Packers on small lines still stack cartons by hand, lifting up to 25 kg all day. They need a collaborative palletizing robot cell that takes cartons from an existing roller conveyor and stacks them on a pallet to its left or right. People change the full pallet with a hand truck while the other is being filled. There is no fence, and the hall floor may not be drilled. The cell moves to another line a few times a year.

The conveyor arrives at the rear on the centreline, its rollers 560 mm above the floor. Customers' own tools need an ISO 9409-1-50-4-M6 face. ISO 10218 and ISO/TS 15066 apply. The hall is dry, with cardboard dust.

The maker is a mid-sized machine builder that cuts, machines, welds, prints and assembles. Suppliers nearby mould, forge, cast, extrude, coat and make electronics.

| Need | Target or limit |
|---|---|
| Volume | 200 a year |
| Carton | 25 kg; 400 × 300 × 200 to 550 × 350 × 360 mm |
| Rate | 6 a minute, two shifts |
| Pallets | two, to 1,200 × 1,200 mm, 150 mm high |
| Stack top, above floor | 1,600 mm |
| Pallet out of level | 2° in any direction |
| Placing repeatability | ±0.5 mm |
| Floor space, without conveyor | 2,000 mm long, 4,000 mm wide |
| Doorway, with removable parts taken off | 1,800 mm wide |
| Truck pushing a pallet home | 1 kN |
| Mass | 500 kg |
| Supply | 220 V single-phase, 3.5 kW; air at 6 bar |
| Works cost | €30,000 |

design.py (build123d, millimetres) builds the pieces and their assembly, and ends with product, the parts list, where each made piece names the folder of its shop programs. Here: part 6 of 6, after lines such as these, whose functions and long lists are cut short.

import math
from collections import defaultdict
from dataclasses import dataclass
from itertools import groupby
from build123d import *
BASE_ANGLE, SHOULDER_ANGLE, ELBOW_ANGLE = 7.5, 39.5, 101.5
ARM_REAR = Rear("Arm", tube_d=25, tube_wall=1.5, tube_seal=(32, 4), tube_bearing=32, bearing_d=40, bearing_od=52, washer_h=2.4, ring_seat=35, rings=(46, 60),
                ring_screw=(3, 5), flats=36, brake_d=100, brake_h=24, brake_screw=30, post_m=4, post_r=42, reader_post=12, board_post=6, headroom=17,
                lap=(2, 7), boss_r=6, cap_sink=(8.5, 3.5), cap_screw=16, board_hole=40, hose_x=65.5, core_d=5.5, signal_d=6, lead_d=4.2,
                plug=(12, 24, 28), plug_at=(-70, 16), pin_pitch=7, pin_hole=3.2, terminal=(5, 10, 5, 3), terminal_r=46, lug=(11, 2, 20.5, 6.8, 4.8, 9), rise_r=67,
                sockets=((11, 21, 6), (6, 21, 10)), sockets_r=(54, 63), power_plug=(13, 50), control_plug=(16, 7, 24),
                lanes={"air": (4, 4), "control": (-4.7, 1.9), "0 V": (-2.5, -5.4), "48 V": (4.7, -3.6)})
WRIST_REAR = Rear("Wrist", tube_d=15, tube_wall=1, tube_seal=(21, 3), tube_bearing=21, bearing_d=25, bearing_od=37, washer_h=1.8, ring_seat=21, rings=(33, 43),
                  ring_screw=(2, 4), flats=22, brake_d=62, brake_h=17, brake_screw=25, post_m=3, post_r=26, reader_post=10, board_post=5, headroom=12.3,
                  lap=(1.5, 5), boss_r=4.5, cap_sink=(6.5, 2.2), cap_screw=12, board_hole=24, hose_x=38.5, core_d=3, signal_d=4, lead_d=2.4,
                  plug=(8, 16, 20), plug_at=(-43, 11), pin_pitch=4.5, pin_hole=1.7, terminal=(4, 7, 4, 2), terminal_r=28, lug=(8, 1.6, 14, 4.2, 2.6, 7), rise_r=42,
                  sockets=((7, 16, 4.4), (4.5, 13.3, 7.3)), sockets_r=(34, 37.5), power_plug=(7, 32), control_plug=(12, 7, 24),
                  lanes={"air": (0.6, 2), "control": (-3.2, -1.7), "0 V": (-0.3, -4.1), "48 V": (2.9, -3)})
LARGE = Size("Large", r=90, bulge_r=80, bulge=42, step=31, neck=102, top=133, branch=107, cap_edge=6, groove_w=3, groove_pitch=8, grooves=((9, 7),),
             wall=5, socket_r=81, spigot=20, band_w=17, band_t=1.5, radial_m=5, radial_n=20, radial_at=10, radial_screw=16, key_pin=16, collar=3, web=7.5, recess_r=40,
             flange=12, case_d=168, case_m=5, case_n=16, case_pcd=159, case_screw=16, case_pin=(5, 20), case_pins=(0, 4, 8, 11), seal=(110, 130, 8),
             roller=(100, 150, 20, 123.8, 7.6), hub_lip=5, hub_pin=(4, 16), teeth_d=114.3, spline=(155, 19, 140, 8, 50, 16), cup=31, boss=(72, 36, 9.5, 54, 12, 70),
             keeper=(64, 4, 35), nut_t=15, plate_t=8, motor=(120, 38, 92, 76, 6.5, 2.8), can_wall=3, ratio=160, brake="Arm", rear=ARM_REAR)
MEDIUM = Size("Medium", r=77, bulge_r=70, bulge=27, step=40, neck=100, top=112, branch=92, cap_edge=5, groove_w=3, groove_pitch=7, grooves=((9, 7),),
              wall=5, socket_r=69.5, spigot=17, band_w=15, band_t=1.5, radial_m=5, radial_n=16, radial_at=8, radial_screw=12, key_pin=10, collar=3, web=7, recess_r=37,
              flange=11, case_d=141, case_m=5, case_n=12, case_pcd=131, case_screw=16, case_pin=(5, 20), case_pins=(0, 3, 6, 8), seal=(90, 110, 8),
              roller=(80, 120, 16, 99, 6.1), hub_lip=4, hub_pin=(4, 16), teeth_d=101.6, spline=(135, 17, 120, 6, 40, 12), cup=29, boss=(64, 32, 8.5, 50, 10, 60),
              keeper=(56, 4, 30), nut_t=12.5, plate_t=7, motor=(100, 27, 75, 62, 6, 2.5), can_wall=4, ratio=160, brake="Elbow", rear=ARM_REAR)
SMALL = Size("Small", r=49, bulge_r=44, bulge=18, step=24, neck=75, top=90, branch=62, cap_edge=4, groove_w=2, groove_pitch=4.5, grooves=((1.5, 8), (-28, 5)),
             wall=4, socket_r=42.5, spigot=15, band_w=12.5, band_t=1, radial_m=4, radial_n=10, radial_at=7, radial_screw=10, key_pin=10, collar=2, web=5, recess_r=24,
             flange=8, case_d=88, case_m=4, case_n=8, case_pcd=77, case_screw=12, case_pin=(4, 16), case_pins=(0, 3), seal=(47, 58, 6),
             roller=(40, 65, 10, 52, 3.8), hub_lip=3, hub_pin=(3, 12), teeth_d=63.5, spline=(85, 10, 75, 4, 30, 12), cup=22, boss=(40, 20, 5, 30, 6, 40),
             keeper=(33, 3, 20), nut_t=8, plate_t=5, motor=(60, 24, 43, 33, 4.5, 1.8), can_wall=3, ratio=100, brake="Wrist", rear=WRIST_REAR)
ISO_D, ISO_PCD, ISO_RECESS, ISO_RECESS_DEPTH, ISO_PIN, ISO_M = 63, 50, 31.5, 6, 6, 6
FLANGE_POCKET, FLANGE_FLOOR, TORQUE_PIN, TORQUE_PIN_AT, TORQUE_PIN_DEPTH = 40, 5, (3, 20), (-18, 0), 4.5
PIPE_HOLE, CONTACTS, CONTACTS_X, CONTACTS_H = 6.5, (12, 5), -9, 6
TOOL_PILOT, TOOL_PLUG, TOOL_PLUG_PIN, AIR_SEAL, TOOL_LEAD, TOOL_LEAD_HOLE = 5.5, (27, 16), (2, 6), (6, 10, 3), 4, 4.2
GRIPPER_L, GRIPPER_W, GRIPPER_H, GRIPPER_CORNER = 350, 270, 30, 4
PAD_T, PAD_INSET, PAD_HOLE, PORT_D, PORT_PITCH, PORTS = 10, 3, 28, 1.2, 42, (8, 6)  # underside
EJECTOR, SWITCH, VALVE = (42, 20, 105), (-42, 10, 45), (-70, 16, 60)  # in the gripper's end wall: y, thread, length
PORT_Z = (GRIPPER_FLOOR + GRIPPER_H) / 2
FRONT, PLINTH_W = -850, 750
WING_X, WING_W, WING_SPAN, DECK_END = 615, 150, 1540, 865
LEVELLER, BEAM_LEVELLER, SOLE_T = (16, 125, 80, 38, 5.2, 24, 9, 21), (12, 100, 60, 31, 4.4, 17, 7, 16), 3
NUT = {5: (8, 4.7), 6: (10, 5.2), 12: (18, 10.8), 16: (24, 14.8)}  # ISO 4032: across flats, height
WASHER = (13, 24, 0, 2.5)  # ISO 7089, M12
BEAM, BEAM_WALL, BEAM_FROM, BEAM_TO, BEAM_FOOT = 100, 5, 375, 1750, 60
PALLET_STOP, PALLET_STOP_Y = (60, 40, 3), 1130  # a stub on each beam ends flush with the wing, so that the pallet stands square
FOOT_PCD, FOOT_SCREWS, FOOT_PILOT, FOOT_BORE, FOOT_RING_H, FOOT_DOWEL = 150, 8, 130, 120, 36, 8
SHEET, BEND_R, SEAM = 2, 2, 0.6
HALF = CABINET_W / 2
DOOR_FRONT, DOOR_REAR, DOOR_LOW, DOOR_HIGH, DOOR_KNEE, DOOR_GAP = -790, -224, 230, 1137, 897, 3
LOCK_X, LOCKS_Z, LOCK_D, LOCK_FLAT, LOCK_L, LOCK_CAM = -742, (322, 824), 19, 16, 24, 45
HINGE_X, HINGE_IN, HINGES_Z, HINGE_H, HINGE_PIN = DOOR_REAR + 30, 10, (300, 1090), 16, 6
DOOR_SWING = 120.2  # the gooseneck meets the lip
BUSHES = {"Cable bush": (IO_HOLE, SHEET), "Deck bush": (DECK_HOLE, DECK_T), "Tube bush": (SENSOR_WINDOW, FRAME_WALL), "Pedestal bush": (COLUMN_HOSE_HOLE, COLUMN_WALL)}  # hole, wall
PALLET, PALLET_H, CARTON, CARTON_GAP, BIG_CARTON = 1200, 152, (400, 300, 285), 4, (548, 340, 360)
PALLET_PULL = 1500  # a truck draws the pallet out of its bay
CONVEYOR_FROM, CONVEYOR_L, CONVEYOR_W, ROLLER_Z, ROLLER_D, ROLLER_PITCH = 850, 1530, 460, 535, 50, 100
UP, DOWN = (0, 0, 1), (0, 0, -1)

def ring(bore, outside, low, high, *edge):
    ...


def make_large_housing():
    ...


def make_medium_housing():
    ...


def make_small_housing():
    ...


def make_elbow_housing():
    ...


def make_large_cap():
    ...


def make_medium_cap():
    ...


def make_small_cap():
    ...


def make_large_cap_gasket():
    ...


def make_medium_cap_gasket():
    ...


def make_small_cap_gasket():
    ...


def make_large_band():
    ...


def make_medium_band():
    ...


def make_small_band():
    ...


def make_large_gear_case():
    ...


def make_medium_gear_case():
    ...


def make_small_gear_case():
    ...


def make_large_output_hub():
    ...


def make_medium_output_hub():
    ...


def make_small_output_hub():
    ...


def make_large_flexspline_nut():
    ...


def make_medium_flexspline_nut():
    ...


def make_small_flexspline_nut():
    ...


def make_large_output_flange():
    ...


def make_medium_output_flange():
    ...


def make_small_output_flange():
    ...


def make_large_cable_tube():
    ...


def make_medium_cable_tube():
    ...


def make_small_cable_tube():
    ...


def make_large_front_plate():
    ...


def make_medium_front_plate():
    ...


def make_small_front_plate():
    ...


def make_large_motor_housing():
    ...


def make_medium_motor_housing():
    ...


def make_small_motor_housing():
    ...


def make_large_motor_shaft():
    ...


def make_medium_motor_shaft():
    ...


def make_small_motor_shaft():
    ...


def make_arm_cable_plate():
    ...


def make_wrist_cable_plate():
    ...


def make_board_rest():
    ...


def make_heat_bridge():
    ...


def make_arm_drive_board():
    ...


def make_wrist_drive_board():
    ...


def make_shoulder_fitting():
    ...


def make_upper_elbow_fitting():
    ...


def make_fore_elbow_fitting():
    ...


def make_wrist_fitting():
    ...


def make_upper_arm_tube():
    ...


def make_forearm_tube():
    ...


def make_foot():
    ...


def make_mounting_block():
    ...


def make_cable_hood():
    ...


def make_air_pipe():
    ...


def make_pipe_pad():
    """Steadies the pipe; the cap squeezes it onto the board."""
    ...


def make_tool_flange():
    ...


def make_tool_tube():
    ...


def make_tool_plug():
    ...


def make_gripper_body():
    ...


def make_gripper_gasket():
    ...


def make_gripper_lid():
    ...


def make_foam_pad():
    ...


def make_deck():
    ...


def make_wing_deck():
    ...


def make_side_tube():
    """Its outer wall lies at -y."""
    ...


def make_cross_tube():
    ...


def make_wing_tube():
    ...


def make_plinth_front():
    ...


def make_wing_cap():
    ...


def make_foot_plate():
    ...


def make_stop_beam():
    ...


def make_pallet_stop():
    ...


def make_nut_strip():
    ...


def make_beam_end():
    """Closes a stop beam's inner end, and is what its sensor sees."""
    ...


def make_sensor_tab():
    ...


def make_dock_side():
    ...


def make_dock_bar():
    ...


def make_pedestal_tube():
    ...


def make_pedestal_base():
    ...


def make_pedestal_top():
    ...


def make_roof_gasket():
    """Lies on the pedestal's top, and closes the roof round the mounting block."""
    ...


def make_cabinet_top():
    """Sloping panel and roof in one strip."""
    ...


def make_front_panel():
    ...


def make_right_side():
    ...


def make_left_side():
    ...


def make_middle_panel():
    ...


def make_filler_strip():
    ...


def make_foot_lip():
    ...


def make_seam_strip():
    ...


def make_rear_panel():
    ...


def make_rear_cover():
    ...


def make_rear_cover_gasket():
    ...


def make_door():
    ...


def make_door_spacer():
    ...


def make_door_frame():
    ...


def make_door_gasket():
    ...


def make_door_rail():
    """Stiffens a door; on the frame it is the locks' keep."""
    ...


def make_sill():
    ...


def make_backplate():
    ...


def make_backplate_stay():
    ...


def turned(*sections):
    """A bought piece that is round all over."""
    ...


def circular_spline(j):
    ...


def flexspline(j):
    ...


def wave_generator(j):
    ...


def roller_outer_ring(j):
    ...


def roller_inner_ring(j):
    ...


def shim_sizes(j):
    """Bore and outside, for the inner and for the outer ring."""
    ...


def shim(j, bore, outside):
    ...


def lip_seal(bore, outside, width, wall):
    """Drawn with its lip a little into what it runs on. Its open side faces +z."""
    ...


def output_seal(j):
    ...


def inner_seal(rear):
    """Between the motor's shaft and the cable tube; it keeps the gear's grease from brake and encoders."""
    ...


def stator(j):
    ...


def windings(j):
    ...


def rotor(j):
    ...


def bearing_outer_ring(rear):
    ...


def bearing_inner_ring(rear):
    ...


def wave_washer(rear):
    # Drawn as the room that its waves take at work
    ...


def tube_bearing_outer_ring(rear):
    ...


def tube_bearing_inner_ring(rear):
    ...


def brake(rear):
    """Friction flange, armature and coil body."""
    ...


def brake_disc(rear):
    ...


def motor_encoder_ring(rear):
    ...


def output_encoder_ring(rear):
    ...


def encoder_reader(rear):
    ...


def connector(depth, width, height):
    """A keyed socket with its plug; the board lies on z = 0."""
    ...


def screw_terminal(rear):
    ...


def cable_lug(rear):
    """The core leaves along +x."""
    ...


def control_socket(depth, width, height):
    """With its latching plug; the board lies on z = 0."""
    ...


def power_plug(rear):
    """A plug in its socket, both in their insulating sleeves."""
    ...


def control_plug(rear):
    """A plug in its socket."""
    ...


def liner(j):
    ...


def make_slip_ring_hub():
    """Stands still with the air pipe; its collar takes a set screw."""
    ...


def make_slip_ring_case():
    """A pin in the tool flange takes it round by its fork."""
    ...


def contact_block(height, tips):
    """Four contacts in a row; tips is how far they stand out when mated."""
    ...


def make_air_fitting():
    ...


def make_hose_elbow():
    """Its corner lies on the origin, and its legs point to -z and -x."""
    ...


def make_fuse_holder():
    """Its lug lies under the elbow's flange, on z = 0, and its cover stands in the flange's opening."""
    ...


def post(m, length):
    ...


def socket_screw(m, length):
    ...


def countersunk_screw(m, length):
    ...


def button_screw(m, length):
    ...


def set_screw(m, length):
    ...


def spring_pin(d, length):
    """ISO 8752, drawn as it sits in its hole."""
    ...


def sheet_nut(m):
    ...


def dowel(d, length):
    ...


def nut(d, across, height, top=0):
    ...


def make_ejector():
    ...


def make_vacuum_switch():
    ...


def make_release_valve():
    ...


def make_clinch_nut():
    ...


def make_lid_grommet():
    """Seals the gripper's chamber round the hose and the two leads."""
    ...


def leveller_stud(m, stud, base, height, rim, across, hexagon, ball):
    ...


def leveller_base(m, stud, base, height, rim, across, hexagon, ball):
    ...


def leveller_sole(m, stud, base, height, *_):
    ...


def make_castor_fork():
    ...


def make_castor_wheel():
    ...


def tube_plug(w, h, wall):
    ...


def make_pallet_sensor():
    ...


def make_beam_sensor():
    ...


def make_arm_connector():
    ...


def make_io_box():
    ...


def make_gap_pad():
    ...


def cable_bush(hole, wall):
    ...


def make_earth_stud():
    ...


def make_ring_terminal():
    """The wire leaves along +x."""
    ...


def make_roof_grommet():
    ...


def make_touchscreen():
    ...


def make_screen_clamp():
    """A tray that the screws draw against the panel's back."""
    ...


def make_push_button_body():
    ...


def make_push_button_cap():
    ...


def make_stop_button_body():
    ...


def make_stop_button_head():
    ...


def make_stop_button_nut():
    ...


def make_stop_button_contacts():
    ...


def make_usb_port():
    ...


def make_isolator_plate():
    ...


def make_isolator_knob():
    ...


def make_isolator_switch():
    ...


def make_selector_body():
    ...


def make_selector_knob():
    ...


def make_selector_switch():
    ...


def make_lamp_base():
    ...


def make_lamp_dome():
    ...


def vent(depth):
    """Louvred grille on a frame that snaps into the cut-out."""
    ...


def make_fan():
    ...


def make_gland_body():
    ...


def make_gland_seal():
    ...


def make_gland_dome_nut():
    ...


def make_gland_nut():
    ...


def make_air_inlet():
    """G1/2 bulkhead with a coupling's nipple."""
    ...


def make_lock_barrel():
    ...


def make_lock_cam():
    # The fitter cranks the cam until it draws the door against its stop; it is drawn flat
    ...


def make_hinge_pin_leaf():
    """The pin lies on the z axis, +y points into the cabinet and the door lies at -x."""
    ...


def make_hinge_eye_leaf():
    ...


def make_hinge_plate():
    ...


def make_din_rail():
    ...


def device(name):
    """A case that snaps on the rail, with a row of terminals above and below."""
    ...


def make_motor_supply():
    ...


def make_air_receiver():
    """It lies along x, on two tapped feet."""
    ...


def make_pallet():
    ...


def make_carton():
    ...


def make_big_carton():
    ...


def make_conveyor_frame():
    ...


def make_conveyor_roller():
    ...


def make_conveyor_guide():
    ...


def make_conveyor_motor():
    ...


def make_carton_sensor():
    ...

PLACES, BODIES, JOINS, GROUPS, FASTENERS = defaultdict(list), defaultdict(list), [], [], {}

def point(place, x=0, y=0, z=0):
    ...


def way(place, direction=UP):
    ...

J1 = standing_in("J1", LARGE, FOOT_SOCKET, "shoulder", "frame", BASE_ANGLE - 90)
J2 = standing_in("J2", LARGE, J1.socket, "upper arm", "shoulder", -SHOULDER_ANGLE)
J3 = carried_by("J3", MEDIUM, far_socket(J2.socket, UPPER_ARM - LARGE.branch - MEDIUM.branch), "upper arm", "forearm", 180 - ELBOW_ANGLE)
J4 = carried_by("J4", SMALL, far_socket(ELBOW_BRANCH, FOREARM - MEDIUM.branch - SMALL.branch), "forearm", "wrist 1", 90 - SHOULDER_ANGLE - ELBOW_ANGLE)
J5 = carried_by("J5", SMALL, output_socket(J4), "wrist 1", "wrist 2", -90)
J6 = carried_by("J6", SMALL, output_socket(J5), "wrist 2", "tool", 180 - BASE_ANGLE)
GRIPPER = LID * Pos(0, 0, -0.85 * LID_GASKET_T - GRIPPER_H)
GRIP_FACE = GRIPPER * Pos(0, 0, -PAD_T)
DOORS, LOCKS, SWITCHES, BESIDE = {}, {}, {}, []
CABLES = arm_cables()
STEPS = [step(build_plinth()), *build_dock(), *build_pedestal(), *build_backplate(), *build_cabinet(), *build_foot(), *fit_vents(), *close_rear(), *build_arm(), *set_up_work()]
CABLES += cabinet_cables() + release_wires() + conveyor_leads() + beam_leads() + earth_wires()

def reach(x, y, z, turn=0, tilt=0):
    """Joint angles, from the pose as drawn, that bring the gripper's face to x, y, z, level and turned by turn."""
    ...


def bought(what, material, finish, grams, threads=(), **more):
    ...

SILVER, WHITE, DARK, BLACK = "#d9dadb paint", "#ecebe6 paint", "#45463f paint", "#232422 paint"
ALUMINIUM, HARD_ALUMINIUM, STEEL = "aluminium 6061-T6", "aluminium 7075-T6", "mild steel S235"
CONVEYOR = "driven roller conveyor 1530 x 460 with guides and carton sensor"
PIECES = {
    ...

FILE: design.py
    "Carton": bought("filled carton 400 x 300 x 285", "card", "#d7bf90 paint", 10000, prop=True), "Big carton": bought("filled carton 548 x 340 x 360", "card", "#d7bf90 paint", 18000, prop=True),
    "Conveyor frame": bought(CONVEYOR, STEEL, WHITE, 30000, prop=True), "Conveyor roller": bought(CONVEYOR, STEEL, "#3a3b38 paint", 900, prop=True),
    "Conveyor guide": bought(CONVEYOR, "HDPE", "#94d98a plastic", 1800, prop=True), "Carton sensor": bought(CONVEYOR, "ABS", "black plastic", 30, prop=True),
    "Conveyor motor": bought(CONVEYOR, "aluminium", BLACK, 2500, prop=True),
}

# Rated is what the motor gives through the gear, within the gear's limit for average load; peak is the gear's limit for repeated peaks.
# The top speeds are reached with less torque than that: the motors' watts hold at their rated speed.
# joint, parent, child, axis as a multiple of the housing's z, angle as drawn, rated and peak N m, degrees a second
AXES = ((J1, "frame", "shoulder", 1, 180, BASE_ANGLE, 819, 1147, 120), (J2, "shoulder", "upper arm", -1, 180, SHOULDER_ANGLE, 819, 1147, 100),
        (J3, "upper arm", "forearm", -1, 160, ELBOW_ANGLE, 430, 647, 150), (J4, "forearm", "wrist 1", 1, 180, 90 - SHOULDER_ANGLE - ELBOW_ANGLE, 80, 157, 180),
        (J5, "wrist 1", "wrist 2", 1, 180, 0, 80, 157, 180), (J6, "wrist 2", "tool", 1, 360, -BASE_ANGLE, 80, 157, 180))
# The controller keeps the arm clear of the cabinet, the floor and itself; the ranges can't say so
JOINTS, DRIVES, COUPLES = [], [], []
for m, parent, child, sense, span, drawn, rated, peak, speed in AXES:
    line = {"type": "hinge", "at": list(point(m.at, z=m.size.neck)), "axis": way(m.at, (0, 0, sense))}
    JOINTS += [{"name": m.name, "on": parent, "moves": child, "range": [-span - drawn, span - drawn], **line}, {"name": m.rotor_link, "on": m.link, "moves": m.rotor_link, **line}]
    DRIVES.append({"joint": m.name, "by": [m.stator, m.rotor], "rated": rated, "peak": peak, "speed": speed, "brake": True})
    COUPLES.append({"follows": m.rotor_link, "drive": m.name, "ratio": m.size.ratio * (1 if m.link == child else -1), "between": [m.cam, m.flexspline], "unit": True})
JOINTS.append({"name": "loaded pallet", "type": "slide", "on": "frame", "moves": "loaded pallet", "at": [0, -PLINTH_W / 2, 0], "axis": [0, -1, 0], "range": [0, PALLET_PULL],
               "comes_out": True, "lifts_off": True})
for name, side in DOORS.items():
    JOINTS.append({"name": name, "type": "hinge", "on": "frame", "moves": name, "at": [HINGE_X, side * (HALF - HINGE_IN), DOOR_LOW], "axis": [0, 0, -side], "range": [0, DOOR_SWING],
                   "after": {lock: 90 for lock, (door, *_) in LOCKS.items() if door == name} | ({"loaded pallet": PALLET_PULL} if side < 0 else {}), "holds_by": "hand"})
for name, (door, at, barrel, cam) in LOCKS.items():
    JOINTS.append({"name": name, "type": "hinge", "on": door, "moves": name, "at": list(point(at)), "axis": way(at), "range": [0, 90], "holds_by": [barrel, cam]})
for name, (at, pair, kind, travel) in SWITCHES.items():  # stop button and isolator latch; the push buttons spring back inside their units
    JOINTS.append({"name": name, "type": kind, "on": "frame", "moves": name, "at": list(point(at)), "axis": way(at, DOWN), "range": [0, travel], "holds_by": pair})

PICK = (point(GRIP_FACE).X, point(GRIP_FACE).Y)
FREE_PLACE = (WING_X - PALLET + CARTON[1], -PLINTH_W / 2 - PALLET + CARTON[0] / 2 - 10)
SHOW = [{"move": reach(*PICK, ROLLER_Z + ROLLER_D / 2 + BIG_CARTON[2] + 3), "seconds": 0.8}, {"move": reach(*PICK, 1350), "seconds": 0.8},
        {"move": reach(*FREE_PLACE, 1300), "seconds": 1.5}, {"move": reach(*FREE_PLACE, PALLET_H + CARTON[2] + BIG_CARTON[2] + 3), "seconds": 0.8},
        {"move": reach(*FREE_PLACE, 1300), "seconds": 0.7}, {"move": reach(*PICK, 1500, tilt=20), "seconds": 1.3},
        {"move": reach(0, 1150, 1300, turn=90), "seconds": 1.2}, {"move": reach(0, 1150, PALLET_H + BIG_CARTON[2] + 3, turn=90), "seconds": 1}]


def placed(piece, name):
    return [place * piece for place in PLACES[name]]


if __name__ == "__main__":
    assembly = Compound(children=[
        *placed(make_wing_tube(), "Wing tube"),  # Wing tube
        *placed(make_side_tube(), "Side tube"),  # Side tube
        *placed(make_cross_tube(), "Cross tube"),  # Cross tube
        *placed(make_foot_plate(), "Foot plate"),  # Foot plate
        *placed(make_plinth_front(), "Plinth front"),  # Plinth front
        *placed(make_wing_cap(), "Wing cap"),  # Wing cap
        *placed(make_deck(), "Deck"),  # Deck
        *placed(make_wing_deck(), "Wing deck"),  # Wing deck
        *placed(leveller_stud(*LEVELLER), "Levelling foot stud"),  # Levelling foot stud
        *placed(leveller_base(*LEVELLER), "Levelling foot base"),  # Levelling foot base
        *placed(leveller_sole(*LEVELLER), "Levelling foot sole"),  # Levelling foot sole
        *placed(nut(16, *NUT[16], NUT[16][1]), "Nut M16"),  # Nut M16
        *placed(cable_bush(*BUSHES["Deck bush"]), "Deck bush"),  # Deck bush
        *placed(cable_bush(*BUSHES["Tube bush"]), "Tube bush"),  # Tube bush
        *placed(make_ring_terminal(), "Ring terminal"),  # Ring terminal
        *placed(make_castor_fork(), "Castor fork"),  # Castor fork
        *placed(make_castor_wheel(), "Castor wheel"),  # Castor wheel
        *placed(make_pallet_sensor(), "Pallet sensor"),  # Pallet sensor
        *placed(make_sensor_tab(), "Sensor tab"),  # Sensor tab
        *placed(make_beam_sensor(), "Beam sensor"),  # Beam sensor
        *placed(make_stop_beam(), "Stop beam"),  # Stop beam
        *placed(tube_plug(BEAM, BEAM, BEAM_WALL), "Beam plug"),  # Beam plug
        *placed(make_nut_strip(), "Nut strip"),  # Nut strip
        *placed(make_beam_end(), "Beam end"),  # Beam end
        *placed(make_pallet_stop(), "Pallet stop"),  # Pallet stop
        *placed(tube_plug(*PALLET_STOP), "Stop plug"),  # Stop plug
        *placed(leveller_stud(*BEAM_LEVELLER), "Beam foot stud"),  # Beam foot stud
        *placed(leveller_base(*BEAM_LEVELLER), "Beam foot base"),  # Beam foot base
        *placed(leveller_sole(*BEAM_LEVELLER), "Beam foot sole"),  # Beam foot sole
        *placed(nut(12, *NUT[12], NUT[12][1]), "Nut M12"),  # Nut M12
        *placed(make_dock_bar(), "Dock bar"),  # Dock bar
        *placed(make_dock_side(), "Dock side"),  # Dock side
        *placed(make_pedestal_base(), "Pedestal base"),  # Pedestal base
        *placed(make_pedestal_tube(), "Pedestal tube"),  # Pedestal tube
        *placed(make_pedestal_top(), "Pedestal top"),  # Pedestal top
        *placed(make_roof_gasket(), "Roof gasket"),  # Roof gasket
        *placed(cable_bush(*BUSHES["Pedestal bush"]), "Pedestal bush"),  # Pedestal bush
        *placed(turned(ring(*WASHER)), "Washer M12"),  # Washer M12
        *placed(make_backplate(), "Backplate"),  # Backplate
        *placed(make_motor_supply(), "Motor supply"),  # Motor supply
        *placed(make_din_rail(), "DIN rail"),  # DIN rail
        *placed(nut(5, *NUT[5], NUT[5][1]), "Nut M5"),  # Nut M5
        *placed(device("Breaker"), "Breaker"),  # Breaker
        *placed(device("Mains filter"), "Mains filter"),  # Mains filter
        *placed(device("Control supply"), "Control supply"),  # Control supply
        *placed(device("Safety relay"), "Safety relay"),  # Safety relay
        *placed(device("Contactor"), "Contactor"),  # Contactor
        *placed(device("Motor breaker"), "Motor breaker"),  # Motor breaker
        *placed(device("Control fuses"), "Control fuses"),  # Control fuses
        *placed(device("IO module"), "IO module"),  # IO module
        *placed(device("Controller"), "Controller"),  # Controller
        *placed(device("Brake chopper"), "Brake chopper"),  # Brake chopper
        *placed(device("Terminal block"), "Terminal block"),  # Terminal block
        *placed(device("Earth bar"), "Earth bar"),  # Earth bar
        *placed(device("Filter regulator"), "Filter regulator"),  # Filter regulator
        *placed(device("Air valve"), "Air valve"),  # Air valve
        *placed(device("Brake fuses"), "Brake fuses"),  # Brake fuses
        *placed(device("Lowering relay"), "Lowering relay"),  # Lowering relay
        *placed(device("Release battery"), "Release battery"),  # Release battery
        *placed(make_backplate_stay(), "Backplate stay"),  # Backplate stay
        *placed(nut(6, *NUT[6], NUT[6][1]), "Nut M6"),  # Nut M6
        *placed(make_air_receiver(), "Air receiver"),  # Air receiver
        *placed(make_right_side(), "Right side"),  # Right side
        *placed(make_door_spacer(), "Door spacer"),  # Door spacer
        *placed(make_door_frame(), "Door frame"),  # Door frame
        *placed(make_door_rail(), "Door rail"),  # Door rail
        *placed(make_earth_stud(), "Earth stud"),  # Earth stud
        *placed(make_hinge_pin_leaf(), "Hinge pin leaf"),  # Hinge pin leaf
        *placed(make_hinge_eye_leaf(), "Hinge eye leaf"),  # Hinge eye leaf
        *placed(make_left_side(), "Left side"),  # Left side
        *placed(make_middle_panel(), "Middle panel"),  # Middle panel
        *placed(make_filler_strip(), "Filler strip"),  # Filler strip
        *placed(make_foot_lip(), "Foot lip"),  # Foot lip
        *placed(make_rear_panel(), "Rear panel"),  # Rear panel
        *placed(make_rear_cover(), "Rear cover"),  # Rear cover
        *placed(make_rear_cover_gasket(), "Rear cover gasket"),  # Rear cover gasket
        *placed(sheet_nut(4), "Sheet nut M4"),  # Sheet nut M4
        *placed(sheet_nut(5), "Sheet nut M5"),  # Sheet nut M5
        *placed(make_cabinet_top(), "Cabinet top"),  # Cabinet top
        *placed(make_front_panel(), "Front panel"),  # Front panel
        *placed(make_sill(), "Sill"),  # Sill
        *placed(make_seam_strip(), "Seam strip"),  # Seam strip
        *placed(make_door(), "Door"),  # Door
        *placed(make_door_gasket(), "Door gasket"),  # Door gasket
        *placed(make_hinge_plate(), "Hinge plate"),  # Hinge plate
        *placed(make_lock_barrel(), "Lock barrel"),  # Lock barrel
        *placed(make_lock_cam(), "Lock cam"),  # Lock cam
        *placed(nut(LOCK_D, 22, 3, -SHEET), "Lock nut"),  # Lock nut
        *placed(make_touchscreen(), "Touchscreen"),  # Touchscreen
        *placed(make_screen_clamp(), "Screen clamp"),  # Screen clamp
        *placed(make_stop_button_body(), "Stop button body"),  # Stop button body
        *placed(make_stop_button_head(), "Stop button head"),  # Stop button head
        *placed(make_stop_button_nut(), "Stop button nut"),  # Stop button nut
        *placed(make_stop_button_contacts(), "Stop button contacts"),  # Stop button contacts
        *placed(make_push_button_body(), "Push button body"),  # Push button body
        *placed(make_push_button_cap(), "Push button cap"),  # Push button cap
        *placed(nut(22, 25, 3, -SHEET), "Push button nut"),  # Push button nut
        *placed(make_usb_port(), "USB port"),  # USB port
        *placed(nut(22, 25, 3, -SHEET), "Panel nut"),  # Panel nut
        *placed(make_isolator_plate(), "Isolator plate"),  # Isolator plate
        *placed(make_isolator_knob(), "Isolator knob"),  # Isolator knob
        *placed(make_isolator_switch(), "Isolator switch"),  # Isolator switch
        *placed(make_selector_body(), "Selector body"),  # Selector body
        *placed(make_selector_knob(), "Selector knob"),  # Selector knob
        *placed(make_selector_switch(), "Selector switch"),  # Selector switch
        *placed(make_lamp_base(), "Lamp base"),  # Lamp base
        *placed(make_lamp_dome(), "Lamp dome"),  # Lamp dome
        *placed(make_gland_body(), "Gland body"),  # Gland body
        *placed(make_gland_seal(), "Gland seal"),  # Gland seal
        *placed(make_gland_dome_nut(), "Gland dome nut"),  # Gland dome nut
        *placed(make_gland_nut(), "Gland nut"),  # Gland nut
        *placed(make_air_inlet(), "Air inlet"),  # Air inlet
        *placed(nut(21, 27, 6, -SHEET), "Air inlet nut"),  # Air inlet nut
        *placed(make_roof_grommet(), "Roof grommet"),  # Roof grommet
        *placed(cable_bush(*BUSHES["Cable bush"]), "Cable bush"),  # Cable bush
        *placed(make_mounting_block(), "Mounting block"),  # Mounting block
        *placed(make_foot(), "Foot"),  # Foot
        *placed(dowel(FOOT_DOWEL, 24), "Foot dowel"),  # Foot dowel
        *placed(make_arm_connector(), "Arm connector"),  # Arm connector
        *placed(make_io_box(), "IO box"),  # IO box
        *placed(make_cable_hood(), "Cable hood"),  # Cable hood
        *placed(countersunk_screw(4, 12), "Hood screw"),  # Hood screw
        *placed(vent(46), "Fan grille"),  # Fan grille
        *placed(vent(18), "Outlet grille"),  # Outlet grille
        *placed(make_fan(), "Fan"),  # Fan
        *placed(make_large_output_hub(), "Large output hub"),  # Large output hub
        *placed(roller_inner_ring(LARGE), "Large output bearing inner ring"),  # Large output bearing inner ring
        *placed(roller_outer_ring(LARGE), "Large output bearing outer ring"),  # Large output bearing outer ring
        *placed(flexspline(LARGE), "Large flexspline"),  # Large flexspline
        *placed(make_large_flexspline_nut(), "Large flexspline nut"),  # Large flexspline nut
        *placed(make_large_cable_tube(), "Large cable tube"),  # Large cable tube
        *placed(liner(LARGE), "Large liner"),  # Large liner
        *placed(make_large_gear_case(), "Large gear case"),  # Large gear case
        *placed(shim(LARGE, *shim_sizes(LARGE)[0]), "Large inner shim"),  # Large inner shim
        *placed(shim(LARGE, *shim_sizes(LARGE)[1]), "Large outer shim"),  # Large outer shim
        *placed(circular_spline(LARGE), "Large circular spline"),  # Large circular spline
        *placed(make_large_motor_shaft(), "Large motor shaft"),  # Large motor shaft
        *placed(rotor(LARGE), "Large motor rotor"),  # Large motor rotor
        *placed(wave_generator(LARGE), "Large wave generator"),  # Large wave generator

        *placed(bearing_inner_ring(ARM_REAR), "Arm motor bearing inner ring"),  # Arm motor bearing inner ring
        *placed(bearing_outer_ring(ARM_REAR), "Arm motor bearing outer ring"),  # Arm motor bearing outer ring
        *placed(make_large_motor_housing(), "Large motor housing"),  # Large motor housing
        *placed(stator(LARGE), "Large motor stator"),  # Large motor stator
        *placed(inner_seal(ARM_REAR), "Arm inner seal"),  # Arm inner seal
        *placed(windings(LARGE), "Large motor windings"),  # Large motor windings
        *placed(wave_washer(ARM_REAR), "Arm wave washer"),  # Arm wave washer
        *placed(make_large_front_plate(), "Large front plate"),  # Large front plate
        *placed(make_arm_cable_plate(), "Arm cable plate"),  # Arm cable plate
        *placed(make_arm_drive_board(), "Arm drive board"),  # Arm drive board
        *placed(tube_bearing_inner_ring(ARM_REAR), "Arm tube bearing inner ring"),  # Arm tube bearing inner ring
        *placed(tube_bearing_outer_ring(ARM_REAR), "Arm tube bearing outer ring"),  # Arm tube bearing outer ring
        *placed(screw_terminal(ARM_REAR), "Arm screw terminal"),  # Arm screw terminal
        *placed(cable_lug(ARM_REAR), "Arm cable lug"),  # Arm cable lug
        *placed(control_socket(*ARM_REAR.sockets[0]), "Arm tube socket"),  # Arm tube socket
        *placed(control_socket(*ARM_REAR.sockets[1]), "Arm branch socket"),  # Arm branch socket
        *placed(power_plug(ARM_REAR), "Arm power plug"),  # Arm power plug
        *placed(control_plug(ARM_REAR), "Arm control plug"),  # Arm control plug
        *placed(connector(*ARM_REAR.plug), "Arm motor connector"),  # Arm motor connector
        *placed(brake(ARM_REAR), "Arm brake"),  # Arm brake
        *placed(brake_disc(ARM_REAR), "Arm brake disc"),  # Arm brake disc
        *placed(brake(ARM_REAR), "Elbow brake"),  # Elbow brake
        *placed(brake_disc(ARM_REAR), "Elbow brake disc"),  # Elbow brake disc
        *placed(motor_encoder_ring(ARM_REAR), "Arm motor encoder ring"),  # Arm motor encoder ring
        *placed(output_encoder_ring(ARM_REAR), "Arm output encoder ring"),  # Arm output encoder ring
        *placed(encoder_reader(ARM_REAR), "Arm encoder reader"),  # Arm encoder reader
        *placed(make_large_housing(), "Large housing"),  # Large housing
        *placed(output_seal(LARGE), "Large output seal"),  # Large output seal
        *placed(make_large_output_flange(), "Large output flange"),  # Large output flange
        *placed(make_medium_output_hub(), "Medium output hub"),  # Medium output hub
        *placed(roller_inner_ring(MEDIUM), "Medium output bearing inner ring"),  # Medium output bearing inner ring
        *placed(roller_outer_ring(MEDIUM), "Medium output bearing outer ring"),  # Medium output bearing outer ring
        *placed(flexspline(MEDIUM), "Medium flexspline"),  # Medium flexspline
        *placed(make_medium_flexspline_nut(), "Medium flexspline nut"),  # Medium flexspline nut
        *placed(make_medium_cable_tube(), "Medium cable tube"),  # Medium cable tube
        *placed(liner(MEDIUM), "Medium liner"),  # Medium liner
        *placed(make_medium_gear_case(), "Medium gear case"),  # Medium gear case
        *placed(shim(MEDIUM, *shim_sizes(MEDIUM)[0]), "Medium inner shim"),  # Medium inner shim
        *placed(shim(MEDIUM, *shim_sizes(MEDIUM)[1]), "Medium outer shim"),  # Medium outer shim
        *placed(circular_spline(MEDIUM), "Medium circular spline"),  # Medium circular spline
        *placed(make_medium_motor_shaft(), "Medium motor shaft"),  # Medium motor shaft
        *placed(rotor(MEDIUM), "Medium motor rotor"),  # Medium motor rotor
        *placed(wave_generator(MEDIUM), "Medium wave generator"),  # Medium wave generator
        *placed(make_medium_motor_housing(), "Medium motor housing"),  # Medium motor housing
        *placed(stator(MEDIUM), "Medium motor stator"),  # Medium motor stator
        *placed(windings(MEDIUM), "Medium motor windings"),  # Medium motor windings
        *placed(make_medium_front_plate(), "Medium front plate"),  # Medium front plate
        *placed(make_medium_housing(), "Medium housing"),  # Medium housing
        *placed(output_seal(MEDIUM), "Medium output seal"),  # Medium output seal
        *placed(make_medium_output_flange(), "Medium output flange"),  # Medium output flange
        *placed(make_small_output_hub(), "Small output hub"),  # Small output hub
        *placed(roller_inner_ring(SMALL), "Small output bearing inner ring"),  # Small output bearing inner ring
        *placed(roller_outer_ring(SMALL), "Small output bearing outer ring"),  # Small output bearing outer ring
        *placed(flexspline(SMALL), "Small flexspline"),  # Small flexspline
        *placed(make_small_flexspline_nut(), "Small flexspline nut"),  # Small flexspline nut
        *placed(make_small_cable_tube(), "Small cable tube"),  # Small cable tube
        *placed(liner(SMALL), "Small liner"),  # Small liner
        *placed(make_small_gear_case(), "Small gear case"),  # Small gear case
        *placed(shim(SMALL, *shim_sizes(SMALL)[0]), "Small inner shim"),  # Small inner shim
        *placed(shim(SMALL, *shim_sizes(SMALL)[1]), "Small outer shim"),  # Small outer shim
        *placed(circular_spline(SMALL), "Small circular spline"),  # Small circular spline
        *placed(make_small_motor_shaft(), "Small motor shaft"),  # Small motor shaft
        *placed(rotor(SMALL), "Small motor rotor"),  # Small motor rotor
        *placed(wave_generator(SMALL), "Small wave generator"),  # Small wave generator
        *placed(bearing_inner_ring(WRIST_REAR), "Wrist motor bearing inner ring"),  # Wrist motor bearing inner ring
        *placed(bearing_outer_ring(WRIST_REAR), "Wrist motor bearing outer ring"),  # Wrist motor bearing outer ring
        *placed(make_small_motor_housing(), "Small motor housing"),  # Small motor housing
        *placed(stator(SMALL), "Small motor stator"),  # Small motor stator
        *placed(inner_seal(WRIST_REAR), "Wrist inner seal"),  # Wrist inner seal
        *placed(windings(SMALL), "Small motor windings"),  # Small motor windings
        *placed(wave_washer(WRIST_REAR), "Wrist wave washer"),  # Wrist wave washer
        *placed(make_small_front_plate(), "Small front plate"),  # Small front plate
        *placed(make_wrist_cable_plate(), "Wrist cable plate"),  # Wrist cable plate
        *placed(make_wrist_drive_board(), "Wrist drive board"),  # Wrist drive board
        *placed(tube_bearing_inner_ring(WRIST_REAR), "Wrist tube bearing inner ring"),  # Wrist tube bearing inner ring
        *placed(tube_bearing_outer_ring(WRIST_REAR), "Wrist tube bearing outer ring"),  # Wrist tube bearing outer ring
        *placed(screw_terminal(WRIST_REAR), "Wrist screw terminal"),  # Wrist screw terminal
        *placed(cable_lug(WRIST_REAR), "Wrist cable lug"),  # Wrist cable lug
        *placed(control_socket(*WRIST_REAR.sockets[0]), "Wrist tube socket"),  # Wrist tube socket
        *placed(control_socket(*WRIST_REAR.sockets[1]), "Wrist branch socket"),  # Wrist branch socket
        *placed(power_plug(WRIST_REAR), "Wrist power plug"),  # Wrist power plug
        *placed(control_plug(WRIST_REAR), "Wrist control plug"),  # Wrist control plug
        *placed(connector(*WRIST_REAR.plug), "Wrist motor connector"),  # Wrist motor connector
        *placed(brake(WRIST_REAR), "Wrist brake"),  # Wrist brake
        *placed(brake_disc(WRIST_REAR), "Wrist brake disc"),  # Wrist brake disc
        *placed(motor_encoder_ring(WRIST_REAR), "Wrist motor encoder ring"),  # Wrist motor encoder ring
        *placed(output_encoder_ring(WRIST_REAR), "Wrist output encoder ring"),  # Wrist output encoder ring
        *placed(encoder_reader(WRIST_REAR), "Wrist encoder reader"),  # Wrist encoder reader
        *placed(make_small_housing(), "Small housing"),  # Small housing
        *placed(output_seal(SMALL), "Small output seal"),  # Small output seal
        *placed(make_small_output_flange(), "Small output flange"),  # Small output flange
        *placed(make_shoulder_fitting(), "Shoulder fitting"),  # Shoulder fitting
        *placed(make_upper_elbow_fitting(), "Upper elbow fitting"),  # Upper elbow fitting
        *placed(make_upper_arm_tube(), "Upper arm tube"),  # Upper arm tube
        *placed(make_fore_elbow_fitting(), "Fore elbow fitting"),  # Fore elbow fitting
        *placed(make_wrist_fitting(), "Wrist fitting"),  # Wrist fitting
        *placed(make_forearm_tube(), "Forearm tube"),  # Forearm tube
        *placed(make_elbow_housing(), "Elbow housing"),  # Elbow housing
        *placed(make_fuse_holder(), "Fuse holder"),  # Fuse holder
        *placed(make_medium_band(), "Medium band"),  # Medium band
        *placed(make_large_band(), "Foot band"),  # Foot band
        *placed(make_large_band(), "Large band"),  # Large band
        *placed(make_small_band(), "Small band"),  # Small band
        *placed(make_tool_tube(), "Tool tube"),  # Tool tube
        *placed(dowel(ISO_PIN, 14), "Tool dowel"),  # Tool dowel
        *placed(make_gripper_body(), "Gripper body"),  # Gripper body
        *placed(make_foam_pad(), "Foam pad"),  # Foam pad
        *placed(make_gripper_lid(), "Gripper lid"),  # Gripper lid
        *placed(make_clinch_nut(), "Clinch nut"),  # Clinch nut
        *placed(make_air_pipe(), "Air pipe"),  # Air pipe
        *placed(make_pipe_pad(), "Pipe pad"),  # Pipe pad
        *placed(make_slip_ring_hub(), "Slip ring hub"),  # Slip ring hub
        *placed(make_slip_ring_case(), "Slip ring case"),  # Slip ring case
        *placed(contact_block(2 * FLANGE_FLOOR, 0), "Contact pads"),  # Contact pads
        *placed(contact_block(CONTACTS_H, ISO_RECESS_DEPTH - TOOL_PILOT), "Contact pins"),  # Contact pins
        *placed(make_tool_plug(), "Tool plug"),  # Tool plug
        *placed(lip_seal(*AIR_SEAL, wall=0.7), "Air seal"),  # Air seal
        *placed(make_air_fitting(), "Air fitting"),  # Air fitting
        *placed(make_lid_grommet(), "Lid grommet"),  # Lid grommet
        *placed(make_vacuum_switch(), "Vacuum switch"),  # Vacuum switch
        *placed(make_release_valve(), "Release valve"),  # Release valve
        *placed(make_ejector(), "Ejector"),  # Ejector
        *placed(make_gripper_gasket(), "Gripper gasket"),  # Gripper gasket
        *placed(make_tool_flange(), "Tool flange"),  # Tool flange
        *placed(make_medium_cap(), "Medium cap"),  # Medium cap
        *placed(make_medium_cap_gasket(), "Medium cap gasket"),  # Medium cap gasket
        *placed(make_hose_elbow(), "Hose elbow"),  # Hose elbow
        *placed(make_large_cap(), "Large cap"),  # Large cap
        *placed(make_large_cap_gasket(), "Large cap gasket"),  # Large cap gasket
        *placed(make_heat_bridge(), "Heat bridge"),  # Heat bridge
        *placed(make_board_rest(), "Board rest"),  # Board rest
        *placed(make_gap_pad(), "Gap pad"),  # Gap pad
        *placed(make_small_cap(), "Small cap"),  # Small cap
        *placed(make_small_cap_gasket(), "Small cap gasket"),  # Small cap gasket
        *placed(make_conveyor_frame(), "Conveyor frame"),  # Conveyor frame
        *placed(make_carton_sensor(), "Carton sensor"),  # Carton sensor
        *placed(make_conveyor_motor(), "Conveyor motor"),  # Conveyor motor
        *placed(make_conveyor_roller(), "Conveyor roller"),  # Conveyor roller
        *placed(make_conveyor_guide(), "Conveyor guide"),  # Conveyor guide
        *placed(make_pallet(), "Pallet"),  # Pallet
        *placed(make_carton(), "Carton"),  # Carton
        *placed(make_big_carton(), "Big carton"),  # Big carton
        *placed(button_screw(3, 5), "Button screw M3x5, thread lock"),  # Button screw M3x5, thread lock
        *placed(button_screw(3, 12), "Button screw M3x12, thread lock"),  # Button screw M3x12, thread lock
        *placed(button_screw(4, 6), "Button screw M4x6, thread lock"),  # Button screw M4x6, thread lock
        *placed(button_screw(4, 8), "Button screw M4x8, thread lock"),  # Button screw M4x8, thread lock
        *placed(button_screw(4, 16), "Button screw M4x16, thread lock"),  # Button screw M4x16, thread lock
        *placed(button_screw(5, 10), "Button screw M5x10, thread lock"),  # Button screw M5x10, thread lock
        *placed(button_screw(6, 12), "Button screw M6x12, thread lock"),  # Button screw M6x12, thread lock
        *placed(button_screw(8, 25), "Button screw M8x25, thread lock"),  # Button screw M8x25, thread lock
        *placed(countersunk_screw(4, 10), "Countersunk screw M4x10, thread lock"),  # Countersunk screw M4x10, thread lock
        *placed(countersunk_screw(4, 12), "Countersunk screw M4x12, thread lock"),  # Countersunk screw M4x12, thread lock
        *placed(countersunk_screw(5, 12), "Countersunk screw M5x12, thread lock"),  # Countersunk screw M5x12, thread lock
        *placed(countersunk_screw(5, 16), "Countersunk screw M5x16, thread lock"),  # Countersunk screw M5x16, thread lock
        *placed(countersunk_screw(6, 20), "Countersunk screw M6x20, thread lock"),  # Countersunk screw M6x20, thread lock
        *placed(post(3, 5), "Post M3x5"),  # Post M3x5
        *placed(post(3, 10), "Post M3x10"),  # Post M3x10
        *placed(post(4, 6), "Post M4x6"),  # Post M4x6
        *placed(post(4, 12), "Post M4x12"),  # Post M4x12
        *placed(set_screw(2, 4), "Set screw M2x4, thread lock"),  # Set screw M2x4, thread lock
        *placed(set_screw(3, 5), "Set screw M3x5, thread lock"),  # Set screw M3x5, thread lock
        *placed(socket_screw(3, 20), "Socket screw M3x20, thread lock"),  # Socket screw M3x20, thread lock
        *placed(socket_screw(3, 25), "Socket screw M3x25, thread lock"),  # Socket screw M3x25, thread lock
        *placed(socket_screw(4, 12), "Socket screw M4x12, thread lock"),  # Socket screw M4x12, thread lock
        *placed(socket_screw(4, 25), "Socket screw M4x25, thread lock"),  # Socket screw M4x25, thread lock
        *placed(socket_screw(4, 30), "Socket screw M4x30, thread lock"),  # Socket screw M4x30, thread lock
        *placed(socket_screw(4, 35), "Socket screw M4x35, thread lock"),  # Socket screw M4x35, thread lock
        *placed(socket_screw(5, 16), "Socket screw M5x16, thread lock"),  # Socket screw M5x16, thread lock
        *placed(socket_screw(6, 12), "Socket screw M6x12, thread lock"),  # Socket screw M6x12, thread lock
        *placed(socket_screw(6, 16), "Socket screw M6x16, thread lock"),  # Socket screw M6x16, thread lock
        *placed(socket_screw(6, 40), "Socket screw M6x40, thread lock"),  # Socket screw M6x40, thread lock
        *placed(socket_screw(8, 12), "Socket screw M8x12, thread lock"),  # Socket screw M8x12, thread lock
        *placed(socket_screw(8, 16), "Socket screw M8x16, thread lock"),  # Socket screw M8x16, thread lock
        *placed(socket_screw(8, 50), "Socket screw M8x50, thread lock"),  # Socket screw M8x50, thread lock
        *placed(socket_screw(10, 40), "Socket screw M10x40, thread lock"),  # Socket screw M10x40, thread lock
        *placed(socket_screw(10, 60), "Socket screw M10x60, thread lock"),  # Socket screw M10x60, thread lock
        *placed(socket_screw(12, 35), "Socket screw M12x35, thread lock"),  # Socket screw M12x35, thread lock
        *placed(socket_screw(12, 40), "Socket screw M12x40, thread lock"),  # Socket screw M12x40, thread lock
        *placed(socket_screw(12, 70), "Socket screw M12x70, thread lock"),  # Socket screw M12x70, thread lock
        *placed(spring_pin(2, 6), "Spring pin 2x6"),  # Spring pin 2x6
        *placed(spring_pin(3, 12), "Spring pin 3x12"),  # Spring pin 3x12
        *placed(spring_pin(3, 20), "Spring pin 3x20"),  # Spring pin 3x20
        *placed(spring_pin(4, 10), "Spring pin 4x10"),  # Spring pin 4x10
        *placed(spring_pin(4, 16), "Spring pin 4x16"),  # Spring pin 4x16
        *placed(spring_pin(5, 20), "Spring pin 5x20"),  # Spring pin 5x20
    ])

    product = {
        "name": "Collaborative palletizing robot cell",
        "yearly": 200,
        "pieces": PIECES,
        "bodies": {"frame": BODIES["frame"], **BODIES},
        "joins": JOINS,
        "joints": JOINTS,
        "drives": DRIVES,
        "couples": COUPLES,
        "tools": [{"on": "Foam pad-1", "at": list(point(GRIP_FACE)), "payload_kg": 25}],
        # Mains: 220 V 16 A by cord, gland, isolator, C20 breaker and filter to both supplies.
        # Earth: from the isolator to the earth bar, whose rail bonds the backplate; deck, cabinet and each door have a wire and a fixing of their own.
        # 48 V 62 A, motor supply: through a 63 A breaker and two contactors in series to the terminal block, the chopper and the arm. It feeds the bridges only.
        # Its two cores are 10 mm2 as far as the 20 A fuse in the elbow, and 2.5 mm2 beyond. The controller keeps the sum of the axes within the supply.
        # 24 V 10 A, control supply: controller, screen, I/O module, fan, lamps, valve and sensors. By the control fuses: the arm's AUX line 1 A, each STO line 0.5 A,
        # safety relay and contactor coils 2 A, battery charger 2 A, and the relay's brake output 5 A.
        # The arm's control cable: CAN, AUX, two STO lines and a core for each brake: 11 x 0.22 mm2, and 8 x 0.14 mm2 from the elbow on. Each brake's core has a diode and a fuse
        # of its own in the cabinet: 1.25 A for the 0.83 A of J1 to J3, 0.8 A for the wrist's 0.46 A. Each board takes the first brake pin, and the next plug moves the others up by one.
        # From AUX each board makes 12 V and 3.3 V, so that logic and encoders stay alive in a stop. J6 counts its turns, and stores the count once its brake has closed.
        # J1 to J6: each motor and brake plugs into its own drive board, and the encoder reader by its lead. Each joint is wired and tested on the bench, and plugs to the next at its socket.
        # STO A switches the gate drivers' supply and STO B enables them. Either one takes the torque away, whatever the 48 V rail does.
        # Safety relay: two channels each from the stop button, the area scanner (I/O box), the controller and each stop beam's sensor; the start button resets it, if the contactors' mirror contacts agree.
        # Each stop is an SS1 (category 1): the instant output has the controller stop the arm on its path within 0.8 s and close the brakes at rest;
        # after 1 s the delayed outputs drop both STO lines, the brakes' feed and both contactors, whatever the controller did. The bistable valve keeps the vacuum.
        # Brake release without drive power (ISO 10218-1, 5.13): the selector picks one joint, and while the button is held the battery feeds that brake's core reversed,
        # past the board's switch by a diode. It works only through the mirror contacts of both open contactors, and needs no mains, controller or reset.
        # The button also pulls in the lowering relay, which loads the dead 48 V rail: the motor then brakes a joint that sinks under its weight.
        # Buttons, lamps, fan, valve, pressure switch, carton sensor, the conveyor's run signal and the I/O box's handshake: I/O module. Pallet sensors: terminal block.
        # Vacuum switch and release valve: J6's board, through the slip ring and the tool's contacts.
        # Air, 6 bar: inlet, filter regulator, receiver, valve, hoses with an elbow in each joint, J6's pipe, the tool's seal and hose, ejector.
        # If the air fails, the pressure switch has the carton set down on the receiver's air.
        # Cables run in slotted ducts and are tied to posts and cable plates; ducts and ties aren't drawn
        "cables": CABLES,
        "order": GROUPS + STEPS,
        "show": SHOW,
        "beside": BESIDE,
        "spec": {"grams": 500000, "volts": 220, "watts": 3500,
                 "flows": [{"of": "air", "bar": 0.6, "in": list(point(GRIPPER, PORT_PITCH / 2, PORT_PITCH / 2, 1)),
                            "out": list(point(GRIPPER, GRIPPER_L / 2 - EJECTOR[2] - 3, EJECTOR[0], PORT_Z)), "bore": PORT_D}]},
    }
